**Kick-off: CNC timber joinery machine with gantry feed**

Carpentry firms with five to thirty people still cut roof and frame timbers by hand, because large joinery lines cost too much. We want to build and sell them a through-feed CNC joinery machine in which an overhead gantry moves the timber. We plan 60 machines a year at a factory cost of €140,000 or less.

**Work**
- Softwood from 20 x 50 mm to 300 mm high by 450 mm wide, up to 10 m long and 675 kg.
- One operator lays timbers on the infeed. The machine loads, turns, works and unloads them by itself.
- Square cuts and mitres through the full section, and 45° bevels in timber 180 mm high.
- Tenons, dovetails, and laps 80 mm deep.
- Holes of 24 mm through the height and through the width.
- Joints placed within ±1 mm along the timber.
- Timber travel at 1.5 m/s.

**Site**
- A hall bay of 26 x 7 m, including any overhang of the longest timber. The back stands against a closed wall.
- Dusty and unheated, single shift.
- The customer provides 400 V three-phase, air at 8 bar and a 160 mm extraction duct overhead. Installed power is 50 kW.
- Total mass no more than 13 t without the control cabinet, so that an ordinary workshop floor will do.

**Delivery**
- The largest piece must travel on a 13.6 m trailer within the 2.55 m road width.
- Alignment on site should be limited to what cannot be done in our shop.

**Safety**
- People walk past the front and both ends during work. Safety distances follow ISO 13855, and a stop must not drop a timber or a raised tool.

Tools, belts and drives must be reachable without dismantling the frame.

---

**What a 10 m timber asks for**

The largest timber weighs 6.6 kN. If it slides on the table with a friction coefficient of 0.3, pushing it takes 2.0 kN. The gantry should therefore only push, and the table should carry.

Length governs the plan. A loaded 10 m timber must end just short of the cabin, so its middle lies about 5.1 m before it. After work its tail has to be clear again, with the middle near 8.3 m. My supports must reach past both points: the last infeed arm stands at -5.95 m, the last turning arm at -5.79 m and the last outfeed pusher at 9.17 m.

**Two wagons and a beam that must not sag**

One wagon would be simpler, but it cannot hold a timber on both sides of a tool. Two wagons hand over to each other. While one grips, the other guides near the cut, which also saves clamps at the stations.

Each wagon has a 4 kW servo, a 10:1 gearbox and a 108 mm pinion, rated at 2.2 kN and 1.7 m/s. I put a wagon at 415 kg. At the 6 kN peak, wagon and timber accelerate at (6.0 - 2.0)/1.09 t = 3.7 m/s². The jaws must then pass 4.5 kN to the wood. A 40/22 cylinder pulls 8.7 kN at 100 bar, so two faces need a friction coefficient of 0.26. Whether phenolic laminate pads give that has to be tested; if not, the wagons must start more gently.

The push acts up to 0.75 m below the rack: 2.0 kN x 0.75 m = 1.5 kNm. The wagon's weight on rollers 300 mm apart resists only 4.1 kN x 0.15 m = 0.6 kNm, so rollers enclose each track from above and below.

Carried only at its ends, the front beam would span 9.73 m. The cabin's two mouth posts prop it. Two portals reach over from the rear posts as well, but they are cantilevers of 2 m, so I don't count on them. The longest span left is then 4.17 m. With half of each wagon on it (4.1 kN), the 100 x 180 x 12 tube sags FL³/48EI = 1.3 mm, against 16 mm without the props.

**Saw from below, mill with two ends**

A saw above the timber would stand in the wagons' way. Mine rises through the table. The 760 mm blade climbs 315 mm and stands 308 mm proud. Its tilt axis lies 22 mm below the table surface. An axis at the lowered arbor, 387 mm down, would shift the blade 387 mm sideways at 45° and open a hole that swallows offcuts. Now a 72 mm slot in a disc that turns with the blade is enough.

At -45° and a rise of 290 mm the cut is 200 mm high. The other hand gives only 100 mm, so the control turns the saw half round for deep bevels. The traverse sits under the swivel, and on a mitre the wagon has to follow it.

The saw makes only straight cuts, so its axes are hydraulic: one cylinder bore, one pack, load-holding valves. Servos on all four would cost more. The tilting mass is about 200 kg, half a metre below the pivot, or 0.9 kNm at 65°. The actuator gives 2 kNm.

The mill follows shaped paths, so it gets servos and ball screws. About 370 kg rises with the lift, 3.6 kN against 5.6 kN rated. A tool changer loses on price. One level spindle carries a 350 mm cutter head with a dovetail cutter at one end and a 40 mm end mill at the other, and the head swivels to present either. It reverses between them, so that cutting tightens both threads. The cutter stands about 95 mm beyond the head, which sets the depth of lap.

The spindle is weakest at its 32.7 mm thread relief, where the 22 mm pilot bore runs inside. Rated torque puts 35 Nm/0.02 m = 1,750 N on the end mill. At mid-flute that bends the relief with 197 Nm, or 72 MPa. The motor's peak of 90 Nm makes it 186 MPa, before the notch adds its share, so I choose 42CrMo4. Its fatigue there has still to be worked out.

The horizontal drill's tip waits 145 mm behind the fence, because the wagons' jaw ribs pass up to 127 mm behind it. A feed of 550 mm would therefore reach only 405 mm into the timber, so it has 145 + 450 + 10 = 605 mm.

**Loading and turning**

Five chain strands bring timber to the table. Two clamps run in gaps of the table and draw it to the fence. The longest timber's middle lies 0.47 m beyond the second clamp, which raises that clamp's share to 2.3 kN; each has 3.6 kN. Its grip closes with 3.45 kN and holds by friction alone, which takes a mean coefficient of 0.33 on rubber above and steel below.

The turner rolls a timber over its rear edge. A 450 mm wide one needs 6.6 kN x 0.225 m = 1.5 kNm. Two actuators of 2 kNm share it. Three pushers clear the outfeed with air, which is cheap and accurate enough between stops.

**One frame, three levelled beds**

At 60 a year, patterns and press tools don't pay. Nearly all structure is sawn S235 tube and laser-cut plate, drilled in jigs and welded. The rail seats of the beds, wagons and mill column are milled after welding, since weld distortion would otherwise go straight into the guides.

A frame in bolted sections would need its tracks aligned in every hall. I weld base, tables and gantry into one piece, 12.3 m long and 2.53 m wide from its rearmost pads to the front beam. Saw, mill and vertical drills stand on separate beds of 20 mm plate, levelled on jack screws, grouted and anchored; the horizontal drill rides on two posts of the frame. The floor supplies their stiffness, which keeps mass down.

Timber runs on steel tables and rollers at the infeed, and on HDPE wear plates and more rollers at the outfeed. The plates' 8 mm holes around M5 screws let them grow with heat, by about 20 K either way. An unheated hall can swing further, so the holes must be wider.

**Lines, assembly and service**

The wagons' lines run in two opposed energy chains behind the gantry. The lines to the saw's motor, tilt and rise coil slackly in its slewing ring; the mill has a chain and a hanging loop.

The painted frame is set down first. Duct, beds, roller tables, storage arms and conveyor deck are bolted to it, then the turner, rollers, wear plates and rack. Saw, mill and drills follow, then clamps, wagons and pushers, the chain shaft, the supply and the cabin. Lines come last. A wagon's drive and lower rollers come out where it hangs. A locked door opens for tools and belts, and roof sheets unscrew for a crane.

**Check against the brief**

- Timber range: met in size, as the jaws run from 15 to 465 mm. They start 10 mm above the table, so a board lying 20 mm high is held by its upper 10 mm only. Full jaw force puts about 3 MPa on that strip, which dents softwood, as C24 bears 2.5 MPa across the grain. Thin boards need a lower jaw pressure: to be tested.
- Loading: to be tested with the heaviest timber, for the clamps' grip. Unloading: met, as the last pusher needs 2.0 x 1.48/2.35 = 1.3 kN of its 2.2 kN.
- Turning: met up to 310 mm of width, missed above. The open grips clear 310 mm, so a wider section cannot be drawn to the fence on edge. Longer grips alone would not help, as the saw cuts only 308 mm high, so I ask the buyer: is it enough if wider timbers are worked lying flat?
- Saw cuts: met, 308 mm square and 200 mm at 45°; 570 mm of traverse covers the 450 mm width, on mitres too.
- Joints: laps met at about 95 mm; tenons and dovetails have their tools.
- Holes: height met, with 310 mm of reach. Width met, with 605 - 145 = 460 mm of reach for 450 mm of timber.
- ±1 mm: to be tested. Rack pitch, slip in the jaws and heat decide it: 20 K stretch the 9.5 m of rack by 9,500 x 0.000012 x 20 = 2.3 mm, so the control must correct for its temperature.
- Speed: 1.7 m/s rated, but to be tested with the heaviest timber. The wagon's 2.2 kN is only a tenth above the assumed friction. If it falls short, both wagons must push.
- Hall: met, 23.4 m with overhanging timber, by 6.1 m.
- Transport: met, with 20 mm to spare in width, which weld distortion must not use up.
- Alignment on site: partly met. The gantry's tracks are aligned in the shop, but neither the frame's pads, its floor tie nor the mouth posts have levelling screws, so on an uneven floor they must be shimmed until the tracks are true again. All need jack screws, as the beds have: the tie needs them beside the two posts that stand on it, and the mouth posts need feet to hold them. The beds, roller tables and conveyor deck are levelled there too.
- Mass: met by estimate, 11.5 t.
- Supply: air and duct met, at 8 bar and with a 159 mm riser. Power is met only if the control never runs saw and mill together, as the motors' 49.6 kW leave no room for their losses.
- Safety: stopping time to be tested. At 1.25 s, ISO 13855 asks 1,600 x 1.25 + 850 = 2,850 mm; the light grid leaves about 2,900 mm to the mill. That is tight, and the hall's wall must close the back. Wagons and chains run nearer, at about 2,450 and 1,180 mm, and must stop within 1.0 and 0.2 s. The 850 mm also presumes a top beam at 1,100 mm; mine is at 1,300 mm, to pass timber, so the grid must be laid out anew. Protection at the ends is missed for the longest timbers: they reach up to 1.9 m past the grid at the infeed and 2.5 m at the outfeed, so that floor must be fenced off. A fence along its front would bar the way of long timbers, so the grid has to reach round them there. How far it must stand from their moving ends, in the 26 - 23.4 = 2.6 m that the hall has left, has still to be worked out. Laying on a timber from the front breaks the grid and stops the machine, so timbers are laid on in batches. Load-holding valves and brakes keep jaws, half-turned timbers and raised tools in place.
- Service access: met by the door, the removable sheets and the wagon drives. The saw blade is awkward: it is 760 mm across in a gap of 711 mm, so it cannot leave sideways. With its screw and outer flange off, it slides 17 mm off the drive pins and lifts out through the slot in the disc above, which is 900 mm long. Only taking out the saw's cradle needs that disc off, about 160 kg. Four M12 threads in it take lifting eyes, so that a hoist carries it and never a pair of hands.
- Still open: the turning of wide timbers, the guarding of the ends, the light grid's new layout, the rack's heat correction, wider holes in the wear plates and the frame's jack screws. The model below has none of them yet, and all hold up its release.
- Cost: not costed, so the parts must be priced against the €140,000 before release. Hydraulic saw axes, the double-ended spindle, shared cylinders and belts, and jig-welded stock serve it.

Life in a dusty, unheated hall is to be tested. The mill's rails have only their wipers against chips, so they need regular cleaning.

design.py (build123d, millimetres) builds the pieces and their assembly, and ends with product, the parts list, where each made piece names the folder of its shop programs. Part 1 of 6:

FILE: design.py
"""Through-feed CNC timber joinery machine: cross conveyor, gantry with two wagons, saw, mill, drills, cabin and outfeed.

x runs across the machine toward the operator and is 0 at the fence; y runs with the timber and is 0 at the
cabin's infeed wall; z is up.
"""

import math
from functools import cache, wraps

from build123d import *


# ---------------------------------------------------------------- sizes

TABLE_Z = 900
TIMBER_KG = 675  # 300 x 450 x 10 m of softwood
PLAY = 0.05  # of rollers on their rails, and of running fits
TIGHT = 0.06  # of press fits

# Steel tubes to EN 10210: width, height, wall
SILL, POST, END_POST = (100, 100, 10), (120, 120, 10), (200, 120, 12)
BEAM, RETURN, KNEE = (100, 180, 12), (120, 220, 12), (120, 80, 8)
LEG, TIE, ARM, BRACE = (80, 80, 8), (80, 120, 8), (50, 80, 6), (60, 60, 6)
COLUMN, SIDE, BRIDGE, TABLE_END = (120, 160, 12), (50, 100, 6), (60, 100, 8), (40, 80, 6)
CABIN, SLIM, STAY, BAR, GUARD = (50, 50, 5), (30, 50, 3), (40, 40, 3), (20, 40, 2), (25, 25, 2)

# Base frame, 12.2 m long, in two parts with the stations' beds between them
PAD, PAD_SIDE = 15, 200
SILL_Z, SILL_TOP = PAD + SILL[1] / 2, PAD + SILL[1]
REAR_X, INNER_X, FRONT_X = -480, -10, 900  # rows of posts, of inner and of front table legs
POST_FACE = REAR_X + POST[0] / 2
INFEED, OUTFEED = (-4850, -40), (3740, 7350)
INFEED_TRESTLES, OUTFEED_TRESTLES = (-4800, -3620, -2440, -1300, -100), (3800, 5560, 7290)
SAW_POST_Y, CARRIER_POST_Y = 1620, 2730
POSTS_Y = (*INFEED_TRESTLES[3:], SAW_POST_Y, *OUTFEED_TRESTLES[:2])
BEARER_TOP = 750
BRACE_RUN, BRACE_RISE = 900, 1400
BAR_HEIGHTS, BACK_RAIL_Z = (330, 540), 950
SPLICE, SPLICE_HOLES, SPLICE_Z = (160, 50, 8), [(25, 0), (60, 0)], 825  # plates that bolt the sections together on site
BED, BED_EDGE, BED_ANCHOR, BED_LUG, BED_LUG_HOLES = 20, 95, 65, (160, 120), (0, 70)  # edge and anchors lie so far outside the rails
TUBE_SEAT, PLATE_SEAT = 2, 1  # depth of the rails' milled seats
DUCT, DUCT_X, DUCT_Y, DUCT_VENT, DUCT_VENTS_X = (200, 100), (-1740, 1200), 1430, (90, 25), (-150, 250, 650, 1050)
DUCT_EAR, DUCT_SCREWS = (100, 128), [(-30, 117), (30, 117)]
RISER, RISER_X, RISER_LEAN = (159, 2200, 3), -1650, 6

# Table
TABLE_X, TABLE_SHEET, TABLE_BEND = (-30, 930), 10, 12
ROLLER_TABLE, ROLLER_D, ROLLER_PITCH, ROLLER_LEGS_Y = 1750, 60, 375, (250, 1500)
LOADER_Y, LOADER_GAP = (-1620, -4630), 140
PUSHER_Y = (5160, 6820, OUTFEED[1] + ROLLER_TABLE + LOADER_GAP / 2)  # the last lies beyond the middle of a 10 m timber
FENCE, FENCE_Y = (30, 40), (-4540, -2450)  # its face is in line with the wagons' fixed jaws
BRIDGE_STRIP, END_STRIP = ((-50, 50), 15), ((-TABLE_END[0] / 2, 35), 12)  # edges, from the screws, and the bevels' fall
BEVEL, BEVEL_ANGLE = 10, 30  # lead-in of wear plates and jaw pads
WEAR_PLATE, WEAR_HOLES, WEAR_POCKET = (900, 440, 15), (800, 340), (20, 8)
ROLLERS_Y = [ROLLER_TABLE / 2 + ROLLER_PITCH * k for k in range(-2, 3)]
ROLLER_TABLES_Y = (INFEED[0] - ROLLER_TABLE, INFEED[0] - 2 * ROLLER_TABLE, OUTFEED[1], PUSHER_Y[2] + LOADER_GAP / 2)
ROLLER_ROWS_X = (TABLE_X[0] + SIDE[0] / 2, TABLE_X[1] - SIDE[0] / 2)
SKIDS_Y, SKID_SHEET = [-5880 - 760 * k for k in range(4)], 20  # beyond the last chain
SKID_CREST, SKID_SLOPES = (900, TABLE_Z + 3), ((140, 5), (160, 30))  # x and z; run and angle of each slope
ARM_FLANGE, ARM_FLANGE_HOLES, ROLLER_ARM_Y = (140, 80, 8), (100, 0), 1400
STORAGE_Y, STORAGE_ARM, RAMP = (3950, 4770, 5770, 7150, *(y + ROLLER_ARM_Y for y in ROLLER_TABLES_Y[2:])), 1600, (900, 810)
STORAGE_X = TABLE_X[1] + ARM_FLANGE[2]
RAMP_STRIP, RAMP_SCREWS = (1220, 12), [130 + 160 * k for k in range(7)]

# Gantry
GANTRY = (-2500, 7350)
GANTRY_Z, BEAM_X = 1660, 1250
GUIDE_HALF = (GANTRY[1] - GANTRY[0]) / 2 - RETURN[0]
GUIDE_STARTS = (GANTRY[0] + RETURN[0], GANTRY[0] + RETURN[0] + GUIDE_HALF)
RETURN_X, KNEE_RUN, CAP = (-640, BEAM_X - BEAM[0] / 2), 350, 6
TRACK, TRACK_Z, GUIDE_RAIL = (65, 20), 1760, (30, 40)
RACK, RACK_Z, RACK_END, RACK_SEAT, RACK_SCREW = (25.5, 30), 1660, 60, (20, 20), 10  # its screws lie so far from its back
RACK_HOLES = [GUIDE_HALF / 2 + 125 * (k - 18.5) for k in range(38)]
PORTALS_Y, PORTAL_X, PORTAL_Z = (SAW_POST_Y, OUTFEED_TRESTLES[0]), -840, 2060
OUTRIGGERS_Y = (-2290, POSTS_Y[0], *POSTS_Y[2:], 7000)
TROUGH_X, TROUGH_Y, TROUGH_Z, TROUGH_DEPTH, TROUGH_LENGTHS = (-775, -650), (-2250, 7150), GANTRY_Z + POST[1], 90, 4
TROUGH_MOUTH_Z, TROUGH_WINDOW = 1860, (100, 200)
LINK, LINK_HOLES, LINK_BEND, LINK_SHELF = (60, 70, 36), (0, 30), 110, (160, 70, 6)  # energy chains
TOW_X, TOW_ANCHORS_Y, TOW_LENGTH = -693, (2280, 2950), 4400  # the wagons' chains: lane, fixed ends, length without the bend
BUFFER, BUFFER_AT, BUFFER_PAD = (80, 150), (-150, 1790), 12
CHIP_SCREEN_Y, CHIP_SCREEN_Z = (4110, 5250), (1790, 2250)

# Cross conveyor and its green-capped arms
ARMS = ((-4300, 3180), (-2650, 3310), (-1810, 3310), (-1220, 3310))  # y, and x of the tip; the first is set further in
TAIL_ARM = (-5950, 3180)  # beyond the middle of a 10 m timber
ARM_LENGTH, ARM_OVERHANG, STRIP = 930, 335, 30
ARM_Z = TABLE_Z - STRIP - ARM[1]
DECK, STRAND_OFFSET = 4200, 78
STRANDS_Y = (ARMS[-1][0] + STRAND_OFFSET - DECK, *(y + STRAND_OFFSET for y, _ in ARMS))
DRIVE_X, IDLER_X, CHAIN_Z = 1050, 2340, 824
CHAIN_SIDE = (8, 15)
CHAIN_PITCH, SPROCKET_TEETH, CHAIN_SEAT, CHAIN_WIDTH = 25.4, 16, 112, 30  # ISO 606 16B
CHEEK, CHAIN_BEAM_X, CHAIN_GUIDE_X, TRAY_X, HANGERS_X = 12, (1630, 2260), (1150, 2250), (1760, 2215), (1820, 2200)
TIES_X, TIE_Y, TIE_TOP = (1680, 2510), (TAIL_ARM[0] - 60, -1090), 740
DECK_SPLICES_Y = [STRANDS_Y[k] + ARM[0] / 2 + CHEEK + SPLICE[0] / 2 for k in (1, 2, 4)]
TIE_LEGS_Y = ((-5380, -3900, -1720), (-5380, -3790, -1590))
SHAFT_D, SHAFT_Y, DISCS_Y = 40, (STRANDS_Y[0] - 260, STRANDS_Y[-1] + 45), (-5030, -4750, -3830, -3410, -2990)
GEARMOTOR_Y, GEARMOTOR_FEET = STRANDS_Y[0] - 190, (120, 190)
FOOT, STUDS, ARM_FOOT_Z, TIE_FOOT_Z = (80, 200, 10), [(0, -60), (0, 60)], 35, 10
GUARD_Y, GUARD_Z, GUARD_POSTS_Y = (-5390, -1190), (135, 575), (-4940, -3840, -2740, -1640)
MESH_PITCH, MESH_WIRE, GUARD_MESH, REAR_MESH = 50, 4, (21, 8), (34, 22)

# Loading clamps and outfeed pushers, turner, light curtains
LOADER_X, LOADER_STROKE, PUSHER_STROKE, LOADER_DEAD, GRIP_STROKE = -315, 1200, 1120, 215, 300
CLAMP_REACH, LOADER_MOTOR = LOADER_STROKE - PUSHER_STROKE, (60, 110)  # a clamp stands ahead of its carriage, to pass over the chains' shaft
LOADER_BODY, LOADER_TOP, CARRIAGE, LOADER_HOLES, LOADER_FEET = 87, BEARER_TOP + 107, (200, 130), (170, 108), 110
CLAMP_POST_X, GRIP_X, GRIP_PAD_X, FINGER_TIP = -70, 74, 105, 180
GRIP_BLOCK_Z, FINGER_Z, FINGER_WIDTH, DOG_TOP = 930, (922, 942), 80, 1130
ANVIL_X, ANVIL_BODY, ANVIL_BORE, ANVIL_STROKE, ANVIL_HOLES = 143, (72, 72, 19), 35, 6, (44, 96)
TURNER_X, TURNER_Z, TURNER_ARMS_Y, TURNER_ARM, TURNER_TUBE_U = 535, 820, (-3500, -2100), 320, -90
TURNER_TUBE_Y = (TURNER_ARMS_Y[0] - 12, TURNER_ARMS_Y[1] + 15)  # its near end swings past the heads of the actuator's screws
TAIL_TURNER_Y = -5790  # a third arm, between two rollers, for timber over 7 m
CURTAINS_Y, CURTAIN_X, CURTAIN_TOP, CURTAIN_HOLES = (-2200, -1310), -300, 1240, (170, 470)

# Wagons
WAGONS_Y, WAGON_HALF, WAGON_SHEET = (100, 700), 200, 12
WAGON_X, WAGON_END, WAGON_FLOOR, WAGON_TOP = (-330, 1110), 20, 1390, 1860
WAGON_REACH = RETURN[0] + BUFFER_PAD + BUFFER[1] + WAGON_HALF  # from the gantry's end, on the buffer
WAGON_WINDOWS = [(690, 1605), (870, 1605), (1050, 1605), (580, 1475), (770, 1475), (960, 1475)]
WAGON_RIBS = [(WAGON_X[0], 1572), (WAGON_X[0], 1712), (520, 1670)]
TRACK_ROLLER, ROLLER_SEAT, ROLLER_STUD, ROLLER_SPREAD = (52, 24), 24, 41, 300  # KRE 52
GUIDE_SPREAD, GUIDE_YOKE_Z = 470, 1825
PINION_D, PINION_HUB, PINION_X, SHELF_Z, GEARBOX_HOLES = 108, (56, 18), -340, 1618, (110, 110)  # module 3, 36 teeth
CLEAT, CLEAT_HOLES = (30, 20), (30, 100)
TOW_Z = TROUGH_Z + 3 + LINK_SHELF[2] + LINK[2] / 2 + 2 * LINK_BEND
TOW_ARMS_Y = (WAGON_HALF - WAGON_SHEET / 2, 0)  # the first stands on its wagon's far side, so that its chain stays short of the trough's mouth
TOW_CLAMP_X, LINE_CLAMP, LINE_CLAMP_HOLES, CLAMPED_LINES = -590, (30, 44, 68), (0, 28), ((8, 10), (14, 26), (14, 44))  # diameter, and height in the clamp
JAW_OPEN, JAW_STROKE, JAW_WIDTH, JAW_SHEET, JAW_BOTTOM = 465, 450, 300, 15, TABLE_Z + 10  # they shut to 15, and so grip a scant 20
JAW_RAIL_X, JAW_RAILS_Y, JAW_BLOCKS_X, JAW_LUG, JAW_LUG_X, JAW_RAM_X, JAW_RAM_Z = 20, 130, (80, 340), (40, 50), 330, 315, 1450
JAW_PAD_HOLES = (220, 230)
VALVES_AT, VALVE_HOLES = (215, 1700), (380, 230)
SWITCH_AT, SWITCH_HOLES, SWITCH_LENGTH, FLAG = (-60, 1820), (56, 0), 110, (30, 12, 80)

# Saw: u lies in the blade's plane, v along the arbor
SAW_AT, SAW_TRAVEL, SAW_TILT, SAW_RISE = (225, 780), 570, 65, 315
SAW_RAIL_X, SAW_BLOCKS, SAW_SLIDE, SAW_RAM_X = -375, (460, 860), (760, 1000, 15), 940
PIVOT_Z, ARBOR_Z, BLADE_D, BLADE_V, BLADE_FLANGE = 878, 513, 760, -10, 130  # the tilt axis lies just under the table, so that its slot stays narrow
SAW_MOTOR_AT, SAW_MOTOR_HOLES, SAW_MOTOR_TAIL = (-259, 325), (120, 120), 590
YOKE_U, YOKE_SHEET, DISC_D, DISC_SHEET, BLADE_SLOT = (-510, 624), 20, 1520, 12, ((-388, 512), (-45, 27))
CRADLE_U, CRADLE_V, CRADLE_BOTTOM, RISE_RAIL_Z, RISE_BLOCKS_Z = (-442, 556), (-46, 75), 190, 245, (290, 420)
LIFT_V, LIFT_SHEET, LIFT_END, LIFT_SHIM, LIFT_Z = 60, 15, 12, 5, (240, 470)
RISE_RAM_U, RISE_RAM_Z, RISE_BRACKET, RISE_LUG_Z = 425, 550, (68, 10), (561, 581)
CRANK_Z, CRANK_SHEET, CRANK_SLOT, CAM_Z, CAM_ROLLER, CAM_SPACER = 770, 15, (-330, -198), 545, (35, 18), 14
DISC_SCREWS_V = ((-480, -300, -120, 120, 300, 480), (-340, -120, 120, 340))
PIVOT_D, BUSH_D, PIVOT_BLOCK = 22, 25, 15
SAW_LINES_V, SAW_COIL_PITCH = (112, 130, 148, 250), 48  # the lines under the slide; three of them coil up the slewing ring on these radii
ARBOR_SPAN, ARBOR_PULLEY, ARBOR_PULLEY_BORE, ARBOR_HOLES, ARBOR_CROWN, DRIVE_PINS = (70, 160), (16, 60), 55, (110, 70), 56, [(-45, 0), (45, 0)]
DISCHARGER_Y, DISCHARGER_X, DISCHARGER_Z, DISCHARGER_STROKE, DISCHARGER_FEET = 900, -455, 1045, 1700, (36, 150)
PADDLE, PADDLE_HOLES, ROD_GUARD = (560, 15), (90, 30), ((160, 80, 3), 560)

# Mill: sizes from the swivel axis
MILL_AT, MILL_RANGE, MILL_LIFT = (1000, 2170), (-155, 1245), 550
MILL_RAIL_X, MILL_RAILS_Y, MILL_BLOCKS_X = 70, 170, (320, 560)
MILL_COLUMN_X, MILL_COLUMN_TOP, LIFT_RAIL_Z, LIFT_BLOCKS_Z, MILL_ARM_Z = 635, 1180, 130, (240, 520), 150
MILL_SCREW_AT, MILL_SCREW_X, MILL_NUT_X, LIFT_SCREW_X, LIFT_NUT_Z = (340, 145), (40, 1620), 300, 700, 300
MILL_LEAD, LIFT_LEAD = 20, 10
SPINDLE_Z, MILL_MOTOR_AT, HEAD_CHEEKS_U, HEAD_V, SPINDLE_SPAN = 720, (80, -310), (-150, 150), (-70, 240), (-300, 183)
TOOL_SHANKS, CUTTER_SCREWS = ((20, 16), (22, 20)), (26, 26)  # pilot and thread of the dovetail cutter and of the end mill
TOOL_PILOT, TOOL_THREAD = 18, 24
SPINDLE_NUT, SPINDLE_RELIEF = (35, 52, 8), (32.7, 3)  # DIN 981 KM7: thread, outside, height; diameter and width of the thread's relief
BELT_COVER, BELT_COVER_HOLES, COVER_SPACER = (130, 54, 440), (100, 210), 69
MILL_WEB, MILL_TOW_X, MILL_ANCHOR_X, MILL_TOW_LENGTH, COLUMN_CLAMP_AT, LIFT_CLAMP_AT = 15, 540, 1090, 760, (710, 1050), (500, 440)
MILL_SLIDE_X, MILL_EAR_X, MILL_SLIDE_POCKET = (250, 765), (280, 346), (15, 8)
MILL_SWITCHES_X, TOP_SWITCH_Z, TOP_SWITCH_Y, BOTTOM_SWITCH_X, AXIS_SWITCH, AXIS_SWITCH_HOLES = (98, 1602), 1145, 48, 300, (20, 20, 46), (0, 34)
CUTTER, END_MILL = (350, 80), (40, 160)

# Drills: each unit is laid out from its drill's tip
SHORT_DRILL, LONG_DRILL = (460, 325), (705, 605)  # length of the bit, feed
DRILL_D, DRILL_BED, DRILL_RAM_AT, DRILL_MOTOR_HOLES, FEED_SHEET = 24, -132, (110, -45), (104, 104), 20
VERTICAL_AT, VERTICAL_TRAVEL, VERTICAL_DRILLS_Y, DRILL_TIP_Z = (225, 3270), 450, (-160, 80), TABLE_Z - 15
VERTICAL_RAIL_X, VERTICAL_RAILS_Y, VERTICAL_BLOCKS_X, VERTICAL_RAM_X = -110, 170, (-40, 220), -155
HORIZONTAL_TIP_X, HORIZONTAL_Z, HORIZONTAL_TRAVEL = -145, TABLE_Z + 15, 300
CARRIER_POSTS_X, CARRIER_RAIL_Z, CARRIER_BLOCKS, CARRIER_RAM_AT = (REAR_X, -900), 705, 280, (-690, 2800, 670)
MARKER_HOLES = [(-120, -440), (-120, -540)]

# Cabin
CABIN_X, CABIN_LENGTH, HOOD_LENGTH, SHEET = (-1800, 2090), 3150, 4100, 3
EAVE_Z, ROOF_Z, HOOD_LEAN, BOWS = 1675, 2245, 28, 7
RIDGE_X = CABIN_X[1] - (ROOF_Z - EAVE_Z) * math.tan(math.radians(HOOD_LEAN))
MOUTH_X, MIDDLE_POST_Y = (-720, 1315), 1400
RAILS_Z = (90, 845, 1600)  # bottom, sill and head of each wall
GLASS, SKIRT, LAP, BAY_X, BAY_TOP = 6, 3, 13, 2430, 780
DOOR_GAP, DOOR_BAND_Z, DOOR_SWING, HINGE_OUT, HINGES_Z = 5, 660, 90, 11, (200, 1380)
LOCK_Z, LOCK_HOLES, TONGUE_HOLES, HANDLE_Z, HANDLE_HOLES = 1200, (24, 140), (0, 54), 1020, (0, 120)
BARRIER_Z, BARRIER_HOLES, REAR_SCREWS_Z, REAR_EDGE = 830, (0, 60), (200, 1100, 2050), 12
GRID_X, GRID_BEAMS_Z, GRID_TOP, GRID_HOLES = (-2240, 3600), (300, 700, 1300), 1380, (100, 0)  # timber passes between the upper beams
BUTTON_ARMS_Y, BUTTON_Z = (TAIL_ARM[0], ARMS[1][0], STORAGE_Y[0], STORAGE_Y[4]), 690
SCREEN_X, SCREEN_Y, SCREEN_Z = -1130, -1950, (300, 1770)
SLATS, SLAT_PITCH = 18, 38
MOUTH_SCREWS_Z = [185 + 140 * k for k in range(11)]
CHUTE_AT, CHUTE_LENGTH, CHUTE_FALL = (1280, 850), 1150, 33

# Supply
PACK_AT, PACK_FEET = (-950, 6300), (440, 600)
PANEL_Y, PANEL_X, PANEL_Z = -2400, (-850, -580), (950, 1775)
BOX_AT, BOX, BOX_HOLES, TERMINALS, PANEL_SHEET = (-770, 1385), (140, 370, 90), (70, 310), (105, 135), 6
STATION_BOX_Z, LARGE_BOX = 1200, (400, 500, 160)
BOARD, BOARD_HOLES, BOARD_Z = (90, 160, 2), (78, 148), 14
CHANNELS_Y, BOARD_TERMINAL_X = [15 * (k - 3.5) for k in range(8)], 38
AIR_AT, AIR_HOLES = (-730, 1680), (100, 0)
EARTH_AT = (-812, 1000)
VALVE_BOX, VALVE_BOX_Z, VALVE_BOX_HOLES = (110, 430, 200), 1215, (0, 456)
STOP_HOLES, PANEL_STOP_AT, CABIN_STOP_Z = (0, 80), (-660, 1040), 1520

# Standard faces
PITCH = {3: 0.5, 4: 0.7, 5: 0.8, 6: 1, 8: 1.25, 10: 1.5, 12: 1.75, 16: 2, 20: 2.5}  # ISO 261 coarse
FINE_PITCH = 1.5  # of the track rollers' studs and the shafts' lock nuts
CLEARANCE = {3: 3.4, 4: 4.5, 5: 5.5, 6: 6.6, 8: 9, 10: 11, 12: 13.5, 16: 17.5}  # ISO 273 medium
WASHER = {5: (5.3, 15, 1.2), 8: (8.4, 16, 1.6), 10: (10.5, 20, 2), 12: (13, 24, 2.5)}  # ISO 7089; M5 to ISO 7093
RAIL = {  # ISO 12090 profile rails and their blocks
    35: dict(width=34, height=29, pitch=80, screw=8, sunk=12, length=30, top=55, block=(70, 112), holes=(50, 50), deep=14),
    25: dict(width=23, height=22, pitch=60, screw=6, sunk=9, length=25, top=40, block=(48, 84), holes=(35, 35), deep=10),
}
JAW_RAIL, SAW_RAIL, MILL_RAIL, LIFT_RAIL, CARRIER_RAIL, GRIP_RAIL = (35, 880), (35, 1200), (35, 1840), (35, 1040), (35, 720), (35, 420)
RISE_RAIL, SHORT_RAIL, LONG_RAIL = (25, 540), (25, 600), (25, 840)
RAM_HOLES, RAM_ROD, RAM_DEAD, RAM_SHEET, RAM_Z = (44, 44), 22, 55, 15, 77  # hydraulic cylinder 40/22
FLANGE_HOLES, GRUB_Z, SERVO_PILOT = (102, 102), 43, 110  # UCF 208 flange bearing; also a servo flange of 130, on a circle of 145
LANTERN_HOLES, LANTERN, NUT_CIRCLE = (80, 164), 120, 78  # ball screw 40 to DIN 69051
ACTUATOR_GRIDS, ACTUATOR_OUTPUT, ACTUATOR_CIRCLE, ACTUATOR_REACH = ((136, 36), (96, 96)), 96, 76, 38
MOTOR_HOLES, MOTOR_PILOT, MOTOR_SHAFT, MOTOR_GLAND = (152, 152), 180, 38, (70, 0, -450)  # IEC 132, face flange on a circle of 215
BEARING = (40, 80, 18)  # ISO 15, 6208
HOUSING_D, HOUSING_HOLES, BEARING_CAP, BEARING_CAP_CIRCLE = 100, (92, 92), 5, 90
PULLEY_D, PULLEY, MOTOR_SPACER, BELT_SLACK = 100, 50, 5, (10, 4)  # 8M, 40 teeth; the motor slides so far in and out
SLEW_HEIGHT, SAW_SLEW, MILL_SLEW = 70, (680, 560, 470), (330, 240, 140)  # outside, race, bore
KEYS = {32: (10, 8, 5), 38: (10, 8, 5), 40: (12, 8, 5), 50: (14, 9, 5.5), 55: (16, 10, 6)}  # DIN 6885: width, height, depth in the shaft

BLUE, RED, YELLOW, PALE = "#1c6b99 paint", "#7d1f31 paint", "#d4862c paint", "#e4e2d0 paint"
GREY, DARK, GREEN, BRIGHT = "#8b8a88 paint", "#2c3036 paint", "#2b8570 plastic", "steel"
STEEL = "mild steel S235"

X, Y, Z = Vector(1, 0, 0), Vector(0, 1, 0), Vector(0, 0, 1)


# ---------------------------------------------------------------- patterns and places


def grid(size, at=(0, 0)):
    """The corners of a rectangle; two points if one side is 0."""
    return sorted({(at[0] + i * size[0] / 2, at[1] + j * size[1] / 2) for i in (-1, 1) for j in (-1, 1)})


def grids(size, centres):
    return [spot for at in centres for spot in grid(size, at)]


def ring(d, angles):
    return [(d / 2 * math.cos(math.radians(a)), d / 2 * math.sin(math.radians(a))) for a in angles]


def rect(x, y):
    return [(x[0], y[0]), (x[1], y[0]), (x[1], y[1]), (x[0], y[1])]


def about(size, middle=0):
    return middle - size / 2, middle + size / 2


def span(ends):
    return ends[1] - ends[0]


def mid(ends):
    return (ends[0] + ends[1]) / 2


def mirrored(half):
    """An outline from its half above the x axis."""
    return [*half, *((x, -y) for x, y in reversed(half))]


def stations(length, count, end):
    return [end + k * (length - 2 * end) / (count - 1) for k in range(count)]


def rail_holes(rail, start=0):
    pitch = RAIL[rail[0]]["pitch"]
    return [start + pitch * (k + 0.5) for k in range(rail[1] // pitch)]


def block_holes(size, centres):
    return grids(RAIL[size]["holes"], centres)


def aimed(at, z_dir, x_dir):
    return Plane(origin=at, x_dir=x_dir, z_dir=z_dir).location


def to_x(*at):
    """The piece's x, y and z lie along y, z and x."""
    return aimed(at, X, Y)


def to_y(*at):
    """The piece's x, y and z lie along -x, z and y."""
    return aimed(at, Y, -X)


def to_near(*at):
    """The piece's x, y and z lie along x, z and -y."""
    return aimed(at, -Y, X)


def to_rear(*at):
    """The piece's x, y and z lie along -y, z and -x."""
    return aimed(at, -X, -Y)


def leaning(at, run, rise):
    """The place of a brace that starts at a point and ends run + rise further on."""
    return aimed(at, run + rise, rise.normalized() * run.length - run.normalized() * rise.length)


# ---------------------------------------------------------------- features

FEATURES = []  # of the piece in hand, for its threads and its programs
LOW, HIGH = (Align.CENTER, Align.CENTER, Align.MIN), (Align.CENTER, Align.CENTER, Align.MAX)


def piece(**entry):
    """Names a piece after its function, builds it once, and keeps its features and its line in the parts list."""

    def register(make):
        @cache
        @wraps(make)
        def built():
            FEATURES.clear()
            shape = make()
            built.features = list(FEATURES)
            return shape

        built.title, built.entry = make.__name__.removeprefix("make_").replace("_", " ").capitalize(), entry
        return built

    return register


def made(finish, material=STEEL):
    return piece(material=material, finish=finish)


def bought(name, kg, finish=BRIGHT, material="steel"):
    return piece(bought=name, grams=round(kg * 1000), finish=finish, material=material)


def plain(d, spots=((0, 0),)):
    return "plain", d, spots


def clear(size, spots=((0, 0),)):
    return "plain", CLEARANCE[size], spots


def tapped(size, spots=((0, 0),)):
    return "tapped", size, spots


def blind(size, spots=((0, 0),)):
    return "blind", size, spots


def sunk(size, spots):
    return "sunk", size, spots


def reamed(d, spots):
    return "reamed", d, spots


def bored(d, spots=((0, 0),)):
    """An H7 seat."""
    return "bored", d, spots


def pocket(d, spots):
    """A counterbore with a flat floor."""
    return "pocket", d, spots


def drill(face, depth, *patterns):
    """Holes into the part in hand, from a face whose normal points out of it."""
    for kind, d, spots in patterns:
        places = [face * Pos(u, v) for u, v in spots]
        FEATURES.extend(dict(kind=kind, d=d, at=p.position, along=-Plane(p).z_dir, depth=depth) for p in places)
        with Locations(*places):
            Cylinder((CLEARANCE[d] if kind == "sunk" else d) / 2, depth, align=HIGH, mode=Mode.SUBTRACT)
            if kind == "sunk":  # ISO 10642
                Cone(d / 2, 1.12 * d, 0.62 * d, align=HIGH, mode=Mode.SUBTRACT)
            if kind == "pilot":  # ground, and ends in the drill's point
                with Locations((0, 0, -depth)):
                    Cone(0, d / 2, 0.3 * d, align=HIGH, mode=Mode.SUBTRACT)
            if kind == "blind":  # the tap drill runs on
                Cylinder((d - PITCH[d]) / 2, depth + 3 * PITCH[d], align=HIGH, mode=Mode.SUBTRACT)


def block(x, y, z, mode=Mode.ADD):
    with Locations((mid(x), mid(y), mid(z))):
        Box(span(x), span(y), span(z), mode=mode)


def drum(d, length, place=Pos(), mode=Mode.ADD):
    with Locations(place):
        Cylinder(d / 2, length, align=LOW, mode=mode)


def thread(kind, size, length, face, pitch):
    FEATURES.append(dict(kind=kind, d=size, at=face.position, along=Plane(face).z_dir, depth=length, pitch=pitch))


def stud(size, length, face=Pos(), pitch=None):
    """A male thread that stands on a face."""
    drum(size, length, face)
    thread("stud", size, length, face, pitch or PITCH[size])


def key_top(d):
    """How far from a shaft's axis the back of its key lies."""
    _, height, depth = KEYS[d]
    return d / 2 + height - depth


def hub_keyway(d, z):
    """The bore's keyway, toward +x."""
    width, floor = KEYS[d][0], key_top(d) + 0.3
    block((0, floor), about(width), z, Mode.SUBTRACT)
    FEATURES.append(dict(kind="hub keyway", width=width, to=floor, z=z))


def shaft_keyway(d, z):
    width, _, depth = KEYS[d]
    with BuildSketch(Plane(to_x(d / 2 - depth, 0, mid(z))), mode=Mode.PRIVATE) as slot:
        SlotOverall(span(z), width, rotation=90)
    extrude(slot.sketch, amount=depth + 1, mode=Mode.SUBTRACT)
    FEATURES.append(dict(kind="shaft keyway", d=d, width=width, depth=depth, z=z))


def rail_seat(rail, place, depth, wall):
    """A groove that is milled true for the rail at that place, and its tapped holes; its flanks set the rail straight."""
    sizes = RAIL[rail[0]]
    width = sizes["width"] + 2 * PLAY
    with BuildSketch(Plane(place * Pos(rail[1] / 2, 0)), mode=Mode.PRIVATE) as groove:
        SlotCenterToCenter(rail[1], width)
    extrude(groove.sketch, amount=depth, mode=Mode.SUBTRACT)
    FEATURES.append(dict(kind="rail seat", place=place, length=rail[1], width=width, deep=depth))
    drill(place, wall - depth, tapped(sizes["screw"], [(x, 0) for x in rail_holes(rail)]))


def bevel(edge, deep):
    """A lead-in along a plate's top edge; x of the edge's place points off the plate."""
    with Locations(edge * Pos(0, 0, -deep) * Rot(0, BEVEL_ANGLE, 0)):
        Box(8 * deep, 3 * span(TABLE_X), 2 * deep, align=LOW, mode=Mode.SUBTRACT)
    FEATURES.append(dict(kind="bevel", edge=edge, deep=deep))


def fitted_key(d, z):
    """The key that a bought shaft comes with."""
    block((0, key_top(d)), about(KEYS[d][0] - PLAY), z)


def key(d, length):
    width, height, _ = KEYS[d]
    with BuildPart() as part:
        with BuildSketch(Plane.YZ):
            SlotOverall(length - 0.2, width, rotation=90)
        extrude(amount=height)
    return part.part


def tube(section, length, mitres=(0, 0), holes=(), seats=()):
    """Sawn tube along z, or flat bar if the section has no wall. holes: (side, pattern of (across, along))."""
    w, h, wall = (*section, 0)[:3]
    with BuildPart() as part:
        with BuildSketch(Plane.XY.offset(-w if any(mitres) else 0)):
            if wall:
                RectangleRounded(w, h, 1.5 * wall)
                RectangleRounded(w - 2 * wall, h - 2 * wall, 0.5 * wall, mode=Mode.SUBTRACT)
            else:
                Rectangle(w, h)
        extrude(amount=length + 2 * w * any(mitres))
        for z, mitre, keep in zip((0, length), mitres, (Keep.TOP, Keep.BOTTOM)):
            if any(mitres):
                split(bisect_by=Plane((0, 0, z), z_dir=(-math.tan(math.radians(mitre)), 0, 1)), keep=keep)
        FEATURES.append(dict(kind="sawn", section=dict(type="box", w=w, h=h, wall=wall, r=1.5 * wall) if wall else dict(type="rect", w=w, h=h), length=length, mitres=mitres))
        for side, pattern in holes:
            across = w if side.X else h
            drill(aimed(side * across / 2, side, Z.cross(side)), wall or across, pattern)
        for rail, place in seats:
            rail_seat(rail, place, TUBE_SEAT, wall)
    return part.part


def round_stock(d, length, wall=0, mitre=0):
    with BuildPart() as part:
        drum(d, length + d, Pos(0, 0, -d))
        if wall:
            drum(d - 2 * wall, length + d, Pos(0, 0, -d), Mode.SUBTRACT)
        split(bisect_by=Plane((0, 0, 0), z_dir=(-math.tan(math.radians(mitre)), 0, 1)))
    FEATURES.append(dict(kind="sawn", section=dict(type="tube", d=d, wall=wall) if wall else dict(type="round", d=d), length=length, mitres=(mitre, 0)))
    return part.part


def brace(section, run, rise, holes=()):
    """From an upright face to a level one."""
    angle = math.degrees(math.atan2(rise, run))
    return tube(section, math.hypot(run, rise), (angle, angle - 90), holes)


def plate(outline, thick, *patterns, windows=(), corner=0, edge=(), seats=(), bevels=(), fall=BEVEL):
    """Flat piece on z = 0. outline: corners, or a diameter. windows: (x span, y span, radius). edge: (face, depth, pattern). seats: (rail, place, depth). bevels: edges."""
    with BuildPart() as part:
        with BuildSketch() as blank:
            if isinstance(outline, list):
                Polygon(*outline, align=None)
                if corner:
                    fillet(blank.vertices(), corner)
            else:
                Circle(outline / 2)
            for x, y, r in windows:
                with Locations((mid(x), mid(y))):
                    RectangleRounded(span(x), span(y), r, mode=Mode.SUBTRACT)
        extrude(amount=thick, dir=Z)
        FEATURES.append(dict(kind="flat", thick=thick))
        drill(Pos(0, 0, thick), thick, *patterns)
        for face, depth, pattern in edge:
            drill(face, depth, pattern)
        for seat in seats:
            rail_seat(*seat, thick)
        for place in bevels:
            bevel(place * Pos(0, 0, thick), fall)
    return part.part


def channel(width, depth, length, thick, bend, *patterns, windows=(), flanges=(), vents=()):
    """Sheet bent to a U. The web lies on z = 0 and runs along y from 0; the flanges point up. flanges: (face, pattern). vents: (y span, z span) through both."""
    with BuildPart() as part:
        with BuildSketch(Plane.XZ):
            with Locations((0, depth)):
                RectangleRounded(width, 2 * depth, bend + thick)
                RectangleRounded(width - 2 * thick, 2 * (depth - thick), bend, mode=Mode.SUBTRACT)
                Rectangle(2 * width, 2 * depth, align=(Align.CENTER, Align.MIN), mode=Mode.SUBTRACT)
        extrude(amount=length, dir=Y)
        for x, y, r in windows:
            with BuildSketch():
                with Locations((mid(x), mid(y))):
                    RectangleRounded(span(x), span(y), r)
            extrude(amount=thick, mode=Mode.SUBTRACT)
        for y, z in vents:
            block(about(width), y, z, Mode.SUBTRACT)
        FEATURES.append(dict(kind="channel", width=width, depth=depth, length=length, thick=thick, bend=bend, vents=vents))
        drill(Pos(0, 0, thick), thick, *patterns)
        for face, pattern in flanges:
            drill(face, thick, pattern)
    return part.part


def stepped(steps, inward):
    """Points (radius, z) along steps of (diameter, from, to), with a lead-in of 0.5 on each edge that stands out."""
    points, lead = [], 0.5
    for k, (d, z0, z1) in enumerate(steps):
        before, after = (steps[j][0] if 0 <= j < len(steps) else (1e3 if inward > 0 else 0) for j in (k - 1, k + 1))
        if not d:
            points += [(0, z0), (0, z1)]
            continue
        points += [(d / 2 + inward * lead, z0), (d / 2, z0 + lead)] if (before - d) * inward > 2 * lead else [(d / 2, z0)]
        points += [(d / 2, z1 - lead), (d / 2 + inward * lead, z1)] if (after - d) * inward > 2 * lead else [(d / 2, z1)]
    return points


def turn(outside, inside=None):
    """Revolves the part in hand about z. outside and inside: steps of (diameter, from, to)."""
    inside = inside or [(0, outside[0][1], outside[-1][2])]
    outer, inner = stepped(outside, -1), stepped(inside, 1)
    with BuildSketch(Plane.XZ, mode=Mode.PRIVATE) as half:
        Polygon(*outer, *reversed(inner), align=None)
    revolve(half.sketch, Axis.Z)
    FEATURES.append(dict(kind="turned", outside=outside, inside=inside, outer=outer, inner=inner))


def turned(outside, inside=None, *holes):
    """holes: (face, depth, pattern)."""
    with BuildPart() as part:
        turn(outside, inside)
        for face, depth, pattern in holes:
            drill(face, depth, pattern)
    return part.part


def under(z):
    """A face at height z that looks down."""
    return Pos(0, 0, z) * Rot(180, 0, 0)


def ram_mount(at=(0, 0)):
    """The holes of a plate that carries a cylinder by its head."""
    return plain(RAM_ROD + 4, [at]), clear(8, grid(RAM_HOLES, at))


def actuator_holes():
    return [spot for size in ACTUATOR_GRIDS for spot in grid(size)]


def actuator_mount():
    """The holes of a wall that carries a rotary actuator."""
    return plain(ACTUATOR_OUTPUT + 4), clear(12, actuator_holes())


def output_holes():
    return ring(ACTUATOR_CIRCLE, [22.5 + 45 * k for k in range(8)])


def motor_slots(holes, at, half, upright=False):
    """Slots for a belt's tension; the spindle lies to the right of the motor, or above it."""
    inward, outward = BELT_SLACK
    if upright:
        return [(about(2 * half, x), (y - half - outward, y + half + inward), half - 1) for x, y in grid(holes, at)]
    return [((x - half - outward, x + half + inward), about(2 * half, y), half - 1) for x, y in grid(holes, at)]


def table_spans(ends, gaps):
    """A table in lengths, with a gap at each cross slide."""
    edges = [ends[0], *(edge for y in sorted(gaps) for edge in about(LOADER_GAP, y)), ends[1]]
    return list(zip(edges[::2], edges[1::2]))


# ---------------------------------------------------------------- base frame and table

TABLE_SPANS, OUTFEED_SPANS = table_spans(INFEED, LOADER_Y), table_spans(OUTFEED, PUSHER_Y[:2])
BEDS_Y = (SAW_AT[1], MILL_AT[1], VERTICAL_AT[1])
REAR_BOLTS_Y = [end + way * u for end, way in ((INFEED[0], 1), (OUTFEED[1], -1)) for u, _ in SPLICE_HOLES]  # in the table's flanges
FRONT_BOLTS_Y = [*REAR_BOLTS_Y, *(y + u for y in DECK_SPLICES_Y for u, _ in SPLICE_HOLES), *(y + u for y in STORAGE_Y for u, _ in grid(ARM_FLANGE_HOLES))]


@made(BLUE)
def make_floor_pad():
    return plate(rect(about(PAD_SIDE), about(PAD_SIDE)), PAD, plain(18, grid((160, 160))), corner=10)


@made(BLUE)
def make_floor_tie():  # joins the two halves of the frame under the stations
    start = INFEED_TRESTLES[-1] + PAD_SIDE / 2
    beds = tapped(12, grids(BED_LUG_HOLES, [(0, y - start) for y in BEDS_Y]))
    duct = tapped(8, [(x, DUCT_Y + y - start) for x, y in DUCT_SCREWS])
    return tube((POST[0], PAD), OUTFEED_TRESTLES[0] - PAD_SIDE / 2 - start, holes=[(Y, beds), (Y, duct)])


@made(BLUE)
def make_bed_lug():
    return plate(rect((-40, BED_LUG[0] - 40), about(BED_LUG[1])), PAD, clear(12, grid(BED_LUG_HOLES)), corner=5)


@made(BRIGHT)
def make_bed_shim():
    """Chosen to suit once the bed is level"""
    return plate(rect(about(80), about(BED_LUG[1])), BED - PAD, clear(12, grid(BED_LUG_HOLES)), corner=5)


def bed_anchors(rail, start, apart, shift=0):
    """A jack screw stands beside each anchor."""
    return [(start + x + shift, y) for x in stations(rail[1], round(rail[1] / 600) + 1, 120) for y in about(apart + 2 * BED_ANCHOR)]


def bed(outline, rail, start, apart, windows, *patterns):
    """Levelled on its jack screws, then grouted and anchored to the floor; the small holes hold it while its seats are milled."""
    holes = plain(18, bed_anchors(rail, start, apart)), tapped(16, bed_anchors(rail, start, apart, 50)), plain(8, bed_anchors(rail, start, apart, -50))
    return plate(outline, BED, *holes, *patterns, windows=windows, seats=[(rail, Pos(start, y, PAD), BED - PAD) for y in about(apart)])


def splice():
    return plate(rect(about(SPLICE[0]), about(SPLICE[1])), SPLICE[2], clear(8, SPLICE_HOLES), corner=3)


@made(BLUE)
def make_splice_plate():
    return splice()


@made(BLUE)
def make_chip_duct():
    """Sweeps the floor between saw and mill, at 25 m/s with 1600 m3 an hour"""
    vents = [(about(DUCT_VENT[0], x - DUCT_X[0]), about(DUCT_VENT[1], DUCT[1] - 20)) for x in DUCT_VENTS_X]
    return channel(*DUCT, span(DUCT_X), SHEET, SHEET, plain(RISER[0] - 12, [(0, RISER_X - DUCT_X[0])]), vents=vents)


@made(BLUE)
def make_duct_floor():
    (*corners, last), (left, right) = rect(DUCT_X, about(DUCT[0] + 12)), about(DUCT_EAR[0], REAR_X)
    ear = [(right, last[1]), (right, DUCT_EAR[1]), (left, DUCT_EAR[1]), (left, last[1])]
    return plate([*corners, *ear, last], SHEET, clear(8, [(REAR_X + x, y) for x, y in DUCT_SCREWS]))


@made(BLUE)
def make_duct_cap():  # also its foot
    return plate(rect(about(DUCT[0] + 12), (0, PAD + DUCT[1] + 8)), SHEET, corner=3)


@made(BLUE)
def make_duct_riser():
    """Ends above the roof, where the hall's 160 extraction duct slips over it"""
    return round_stock(*RISER, mitre=RISER_LEAN)


@made(BLUE)
def make_infeed_sill():
    return tube(SILL, span(INFEED))


@made(BLUE)
def make_outfeed_sill():
    return tube(SILL, span(OUTFEED))


@made(BLUE)
def make_cross_sill():
    return tube(SILL, FRONT_X - REAR_X - SILL[0])


@made(BLUE)
def make_post_shoe():
    return tube(SILL, POST[1])


@made(BLUE)
def make_carrier_sill():
    return tube(SILL, CARRIER_POSTS_X[0] - CARRIER_POSTS_X[1] + POST[0])


@made(BLUE)
def make_pack_sill():
    start = PACK_AT[0] - PACK_FEET[0] / 2 - 50
    return tube(SILL, REAR_X - SILL[0] / 2 - start, holes=[(Y, tapped(10, [(0, 50), (0, 50 + PACK_FEET[0])]))])


@made(BLUE)
def make_post():
    return tube(POST, GANTRY_Z - SILL_TOP)


@made(BLUE)
def make_carrier_post():
    return tube(POST, GANTRY_Z - SILL_TOP, seats=[(CARRIER_RAIL, aimed((0, POST[1] / 2 - TUBE_SEAT, CARRIER_RAIL_Z - SILL_TOP), Y, Z))])


@made(BLUE)
def make_end_post():
    return tube(END_POST, GANTRY_Z - SILL_TOP, holes=[(Y, tapped(8, grid(VALVE_BOX_HOLES, (0, VALVE_BOX_Z - SILL_TOP))))])


@made(BLUE)
def make_post_brace():
    return brace(BRACE, BRACE_RUN, BRACE_RISE)


@made(BLUE)
def make_table_leg():
    return tube(LEG, BEARER_TOP - LEG[1] - SILL_TOP)


def bearer(ends, slides):
    return tube(LEG, span(ends), holes=[(Y, tapped(8, grids((0, LOADER_FEET), [(0, y - ends[0]) for y in slides])))])


@made(BLUE)
def make_infeed_bearer():
    return bearer(INFEED, LOADER_Y)


@made(BLUE)
def make_outfeed_bearer():
    return bearer(OUTFEED, PUSHER_Y[:2])


@made(BLUE)
def make_guard_bar():
    return tube(BAR, OUTFEED_TRESTLES[-1] - OUTFEED_TRESTLES[0])


@made(DARK)
def make_infeed_back_rail():
    return tube(STAY, INFEED_TRESTLES[-1] - INFEED_TRESTLES[-2] + POST[1])


@made(DARK)
def make_outfeed_back_rail():
    return tube(STAY, OUTFEED[1] - END_POST[1] - OUTFEED[0])


def table(ends, top=TABLE_Z, patterns=(), windows=()):
    """Drawn upside down; roller tables, conveyor and storage arms are bolted to its flanges."""
    half, z = span(TABLE_X) / 2, top - SPLICE_Z
    rear, front = ([y - ends[0] for y in row if ends[0] < y < ends[1]] for row in (REAR_BOLTS_Y, FRONT_BOLTS_Y))
    flanges = [(face, tapped(8, [(way * y, 0) for y in row])) for face, way, row in ((to_x(half, 0, z), 1, rear), (to_rear(-half, 0, z), -1, front)) if row]
    return channel(2 * half, top - BEARER_TOP, span(ends), TABLE_SHEET, TABLE_BEND, *patterns, windows=windows, flanges=flanges)


@made(BLUE)
def make_first_table():
    return table(TABLE_SPANS[0])


@made(BLUE)
def make_turner_table():
    pivot = mid(TABLE_X) - TURNER_X
    slots = [((pivot - TURNER_ARM - 10, pivot + 100), about(30, y - TABLE_SPANS[1][0]), 8) for y in TURNER_ARMS_Y]
    return table(TABLE_SPANS[1], windows=slots)


@made(BLUE)
def make_last_table():
    return table(TABLE_SPANS[2])


@made(BLUE)
def make_fence():
    return tube(FENCE, span(FENCE_Y), (-45, 45))


def wear_plates_y(ends):
    count = int(span(ends) // WEAR_PLATE[1])
    return [span(ends) / count * (k + 0.5) for k in range(count)]


def outfeed_table(ends):
    return table(ends, TABLE_Z - WEAR_PLATE[2], [tapped(5, grids(WEAR_HOLES, [(0, y) for y in wear_plates_y(ends)]))])


@made(BLUE)
def make_first_outfeed_table():
    return outfeed_table(OUTFEED_SPANS[0])


@made(BLUE)
def make_middle_outfeed_table():
    return outfeed_table(OUTFEED_SPANS[1])


@made(BLUE)
def make_last_outfeed_table():
    return outfeed_table(OUTFEED_SPANS[2])


@made(GREEN, "HDPE")
def make_wear_plate():
    """Its screws are snug and locked, so that it slides under their washers as it grows with the heat: 1.5 at each screw, or 20 K either way."""
    length, width, thick = WEAR_PLATE
    pockets = Pos(0, 0, thick), WEAR_POCKET[1], pocket(WEAR_POCKET[0], grid(WEAR_HOLES))
    return plate(rect(about(length), about(width)), thick, plain(8, grid(WEAR_HOLES)), corner=10, edge=[pockets], bevels=[Rot(0, 0, a) * Pos(width / 2, 0) for a in (90, -90)])


@made(BLUE)
def make_bridge():  # carries the timber between two stations
    return arm(ARM_LENGTH, BRIDGE)


def ramped_strip(length, edges, fall, *sides):
    """Its bevels lift the nose of a bowed timber."""
    bevels = [Rot(0, 0, angle) * Pos(edges[1], 0) for angle in sides]
    return plate(rect((0, length), edges), STRIP, sunk(6, [(x, 0) for x in strip_holes(length)]), corner=5, bevels=bevels, fall=fall)


@made(GREEN, "HDPE")
def make_bridge_strip():
    return ramped_strip(ARM_LENGTH, *BRIDGE_STRIP, 90, -90)


@made(BLUE)
def make_table_end():
    return arm(span(TABLE_X), TABLE_END)


@made(GREEN, "HDPE")
def make_end_strip():
    return ramped_strip(span(TABLE_X), *END_STRIP, 90)


@made(BLUE)
def make_roller_side():
    """The screws pass the outer wall, and clamp the inner one."""
    up = TABLE_Z - ROLLER_D / 2 - ARM_Z - SIDE[1] / 2
    storage_arm = tapped(8, grid(ARM_FLANGE_HOLES[::-1], (SPLICE_Z - ARM_Z - SIDE[1] / 2, ROLLER_TABLE - ROLLER_ARM_Y)))
    return tube(SIDE, ROLLER_TABLE, holes=[(-X, clear(10, [(-up, y) for y in ROLLERS_Y])), (X, plain(18, [(up, y) for y in ROLLERS_Y])), (X, storage_arm)])


@made(BLUE)
def make_roller_tie():
    return tube(ARM, span(TABLE_X) - 2 * SIDE[0])


@made(BLUE)
def make_infeed_skid():
    """Sits on the roller table's side, and lifts a long timber's sagging tail over the rollers' ends"""
    (inner, outer), top, slope = about(SIDE[0], ROLLER_ROWS_X[1]), ARM_Z + SIDE[1], [SKID_CREST]
    for run, angle in SKID_SLOPES:
        x, z = slope[-1]
        slope.append((x + run, z - run * math.tan(math.radians(angle))))
    return plate([(inner, TABLE_Z - 3), *slope, (slope[-1][0], ARM_Z), (outer, ARM_Z), (outer, top), (inner, top)], SKID_SHEET)


PUSHER_BEARER = about(LOADER_GAP + 2 * ROLLER_LEGS_Y[0] - ARM[1], PUSHER_Y[2])


@made(BLUE)
def make_pusher_bearer():  # between the legs of the two outfeed roller tables
    return bearer(PUSHER_BEARER, PUSHER_Y[2:])


# ---------------------------------------------------------------- gantry


CHIP_SCREEN_HOLES = [(y, CHIP_SCREEN_Z[0] + 15) for y in stations(span(CHIP_SCREEN_Y), 4, 60)]
PROP_X, PROPS_Y = BEAM_X + 15, ((CABIN[0] + SPLICE[0] / 2, 1), (CABIN_LENGTH - CABIN[0] - SPLICE[0] / 2, -1))


def prop_holes(number, start):
    """The beam rests on the cabin's two mouth posts, and is bolted to them."""
    y, way = PROPS_Y[number]
    return -Y, tapped(8, [(BEAM_X - PROP_X, y + way * u - start) for u, _ in SPLICE_HOLES])


@made(BLUE)
def make_near_overhead_beam():  # in two halves, as the saw takes 6 m
    return tube(BEAM, span(GANTRY) / 2 - CAP, holes=[prop_holes(0, GANTRY[0] + CAP)])


@made(BLUE)
def make_far_overhead_beam():
    spots = [(GANTRY_Z + BEAM[1] / 2 - z, CHIP_SCREEN_Y[0] + y - mid(GANTRY)) for y, z in CHIP_SCREEN_HOLES]
    return tube(BEAM, span(GANTRY) / 2 - CAP, holes=[(-X, tapped(5, spots)), prop_holes(1, mid(GANTRY))])


@made("clear", "PC")
def make_chip_screen():
    return plate(rect((0, span(CHIP_SCREEN_Y)), CHIP_SCREEN_Z), GLASS, plain(8, CHIP_SCREEN_HOLES), corner=8)


@made(BLUE)
def make_beam_cap():
    return plate(rect(about(BEAM[0]), about(BEAM[1])), CAP, plain(6), corner=1.5 * BEAM[2])


@made(BLUE)
def make_end_return():
    return tube(RETURN, span(RETURN_X) - CAP)


@made(BLUE)
def make_return_cap():
    return plate(rect(about(RETURN[0]), about(RETURN[1])), CAP, plain(6), corner=1.5 * RETURN[2])


@made(BLUE)
def make_return_closer():
    """A wedge that closes the return where it stands above the beam."""
    step = RETURN[1] - BEAM[1]
    return tube((step, RETURN[0]), step / 2 + 3, (0, -45))


@made(BLUE)
def make_buffer_pad():
    return plate(BUFFER[0] + 10, BUFFER_PAD, tapped(10))

@made(BLUE)
def make_knee_brace():
    return brace(KNEE, KNEE_RUN, KNEE_RUN)


@made(BLUE)
def make_guide_beam():
    return tube(POST, GUIDE_HALF)


@made(BRIGHT)
def make_rack_seat():  # bright square bar, set parallel to the track before welding
    return tube(RACK_SEAT, GUIDE_HALF, holes=[(-Y, tapped(8, [(RACK_SEAT[0] / 2 - RACK_SCREW, y) for y in RACK_HOLES]))])


@made(BRIGHT, "structural steel S355")
def make_track():  # bright flat bar
    return tube(TRACK, GUIDE_HALF)


@made(BRIGHT, "structural steel S355")
def make_guide_rail():  # the one rail that guides the wagons sideways
    return tube(GUIDE_RAIL, GUIDE_HALF)


@made(BLUE)
def make_switch_flag():
    return tube(FLAG[:2], FLAG[2])


@made(BLUE)
def make_outrigger():
    return tube(POST, REAR_X - PORTAL_X - POST[0])


@made(BLUE)
def make_portal_post():
    return tube(POST, PORTAL_Z - GANTRY_Z)


@made(BLUE)
def make_portal_arm():
    return tube(POST, BEAM_X + BEAM[0] / 2 - PORTAL_X + POST[0] / 2)


@made(BLUE)
def make_portal_hanger():
    return tube(LEG, PORTAL_Z - GANTRY_Z - BEAM[1])


@made(BLUE)
def make_trough_stand():
    return tube(BRACE, TROUGH_MOUTH_Z - TROUGH_Z)


@made(BLUE)
def make_trough_mouth():
    return channel(span(TROUGH_X), TROUGH_DEPTH, TROUGH_Y[0] - 10 - GANTRY[0], SHEET, SHEET)


@made(BLUE)
def make_cable_trough():
    return channel(span(TROUGH_X), TROUGH_DEPTH, span(TROUGH_Y) / TROUGH_LENGTHS, SHEET, SHEET, windows=[((-46, -16), TROUGH_WINDOW, 12)])


def link_shelf():
    """Takes the end of an energy chain, which leaves it at x = 0"""
    return plate(rect((-LINK_SHELF[0], 0), about(LINK_SHELF[1])), LINK_SHELF[2], tapped(6, grid(LINK_HOLES, (-LINK[0] / 2, 0))))


@made(BLUE)
def make_chain_shelf():
    return link_shelf()


# ---------------------------------------------------------------- arms and cross conveyor


def arm(length, section=ARM):
    return tube(section, length, holes=[(Y, tapped(6, [(0, z) for z in strip_holes(length)]))])


def strip_holes(length):
    return stations(length, round(length / 400) + 1, 60)


def strip(length):
    return plate(rect((0, length), about(ARM[0])), STRIP, sunk(6, [(x, 0) for x in strip_holes(length)]), corner=5)


@made(BLUE)
def make_deck_arm():
    return arm(ARM_LENGTH)


@made(GREEN, "HDPE")
def make_deck_strip():
    return strip(ARM_LENGTH)


@made(BLUE)
def make_storage_arm():
    return arm(STORAGE_ARM)


@made(BLUE)
def make_arm_flange():
    return plate(rect(about(ARM_FLANGE[0]), about(ARM_FLANGE[1], ARM_Z + ARM[1] / 2 - SPLICE_Z)), ARM_FLANGE[2], clear(8, grid(ARM_FLANGE_HOLES)), corner=5)


@made(GREEN, "HDPE")
def make_storage_strip():
    return strip(STORAGE_ARM)


@made("#1b2740 paint")
def make_unloading_ramp():
    return brace((ARM[1], ARM[0], ARM[2]), *RAMP, [(-X, tapped(6, [(0, z) for z in RAMP_SCREWS]))])


@made("#1b2740 plastic", "HDPE")
def make_ramp_strip():
    return plate(rect((0, RAMP_STRIP[0]), about(ARM[0])), RAMP_STRIP[1], sunk(6, [(x, 0) for x in RAMP_SCREWS]), corner=5)


def arm_leg(*holes):
    return tube((ARM[1], ARM[0], ARM[2]), ARM_Z - ARM_FOOT_Z - FOOT[2], holes=holes)


@made(BLUE)
def make_arm_leg():
    return arm_leg()


@made(BLUE)
def make_button_leg():
    """An arm's leg with holes for a stop button"""
    return arm_leg((Y, tapped(5, grid(STOP_HOLES, (0, BUTTON_Z - ARM_FOOT_Z - FOOT[2])))))


@made(BLUE)
def make_arm_rest():
    return tube((ARM[1], ARM[0], ARM[2]), ARM_Z - TIE_TOP)


@made("#4d5a63 paint")
def make_foot_plate():
    return plate(rect(about(FOOT[0]), about(FOOT[1])), FOOT[2], tapped(16, STUDS), corner=3)


@made(BLUE)
def make_deck_tie():
    return tube(TIE, span(TIE_Y))


@made(BLUE)
def make_deck_leg():
    return tube(LEG, TIE_TOP - TIE[1] - TIE_FOOT_Z - FOOT[2])


LONG_STAY = ((-3000, 660), (TIE_LEGS_Y[1][2], 110))  # y, z of its ends
CROSS_STAY_AT = (TIES_X[0] + 25, 128)
CROSS_STAY = (TIES_X[1] - TIE[0] / 2 - CROSS_STAY_AT[0], 552)  # run and rise


@made(BLUE)
def make_long_stay():
    return tube((30, 8), math.dist(*LONG_STAY))


@made(BLUE)
def make_cross_stay():
    return tube(SLIM, math.hypot(*CROSS_STAY), (0, math.degrees(math.atan2(*CROSS_STAY[::-1]))))


@made(BLUE)
def make_chain_beam():
    return tube(ARM, span(CHAIN_BEAM_X))


@made(BRIGHT)
def make_chain_guide():
    return tube((ARM[0], CHAIN_Z + CHAIN_SEAT / 2 - ARM_Z - ARM[1]), span(CHAIN_GUIDE_X))


@made(BLUE)
def make_chain_side():  # covers the flank of the chain's upper run, and keeps it in line
    return tube(CHAIN_SIDE, span(CHAIN_GUIDE_X))


@made(BLUE)
def make_return_tray():
    return tube((60, 6), span(TRAY_X))


@made(BLUE)
def make_tray_hanger():
    return tube((25, CHEEK), 118)


@made(BLUE)
def make_drive_cheek():
    """About the drive shaft, which drops into its slot; behind it, a skid at table height takes narrow timber off the chain."""
    rear, front, low, top, slot = TABLE_X[1] - DRIVE_X, 700, TIE_TOP - CHAIN_Z, 66, SHAFT_D / 2 + 3
    skid = [(-slot, TABLE_Z - CHAIN_Z - 3), (-slot - 12, TABLE_Z - CHAIN_Z), (rear, TABLE_Z - CHAIN_Z)]
    outline = [(rear, low + 25), (rear + 25, low), (front, low), (front, 40), (400, 40), (380, top), (slot, top), (slot, -slot), (-slot, -slot), *skid]
    return plate(outline, CHEEK, tapped(12, grid(FLANGE_HOLES)), windows=[((400, 570), (-52, 12), 8)], corner=4)


@made(BLUE)
def make_idler_cheek():
    """About the idler, whose bolt moves in the slot to tension the chain."""
    return plate(rect((-120, 210), (TIE_TOP - CHAIN_Z, 40)), CHEEK, windows=[((-25, 25), about(CLEARANCE[12]), 6)], corner=4)


@made(BLUE)
def make_gearmotor_shelf():
    return plate(rect(about(180), (-125, STRANDS_Y[0] - GEARMOTOR_Y + ARM[0] / 2 + CHEEK)), 12, tapped(10, grid(GEARMOTOR_FEET)), corner=5)


@made(BLUE)
def make_carrying_disc():
    with BuildPart() as part:
        turn([(2 * (TABLE_Z - CHAIN_Z), -6, 6), (70, 6, 34)], [(SHAFT_D, -6, 34)])
        hub_keyway(SHAFT_D, (-6, 34))
        drill(to_x(35, 0, 20), 12, tapped(8))
    return part.part


@made(BLUE)
def make_guard_rail():
    return tube(GUARD, span(GUARD_Y))


@made(BLUE)
def make_guard_post():
    return tube(GUARD, span(GUARD_Z) - 2 * GUARD[1])


# ---------------------------------------------------------------- loading clamps, turner, light curtains

CLAMP_BASE, CLAMP_REAR = LOADER_TOP + 15, CLAMP_POST_X - LEG[0] / 2
GRIP_RAIL_X = CLAMP_POST_X + LEG[0] / 2
FINGER_X = GRIP_RAIL_X + RAIL[35]["top"] + 12
GRIP_BLOCK, TAIL_Z = [(0, GRIP_BLOCK_Z)], TABLE_Z + 35
TURNER_TUBE_HOLE = plain(60.4, [(TURNER_TUBE_U, 0)])
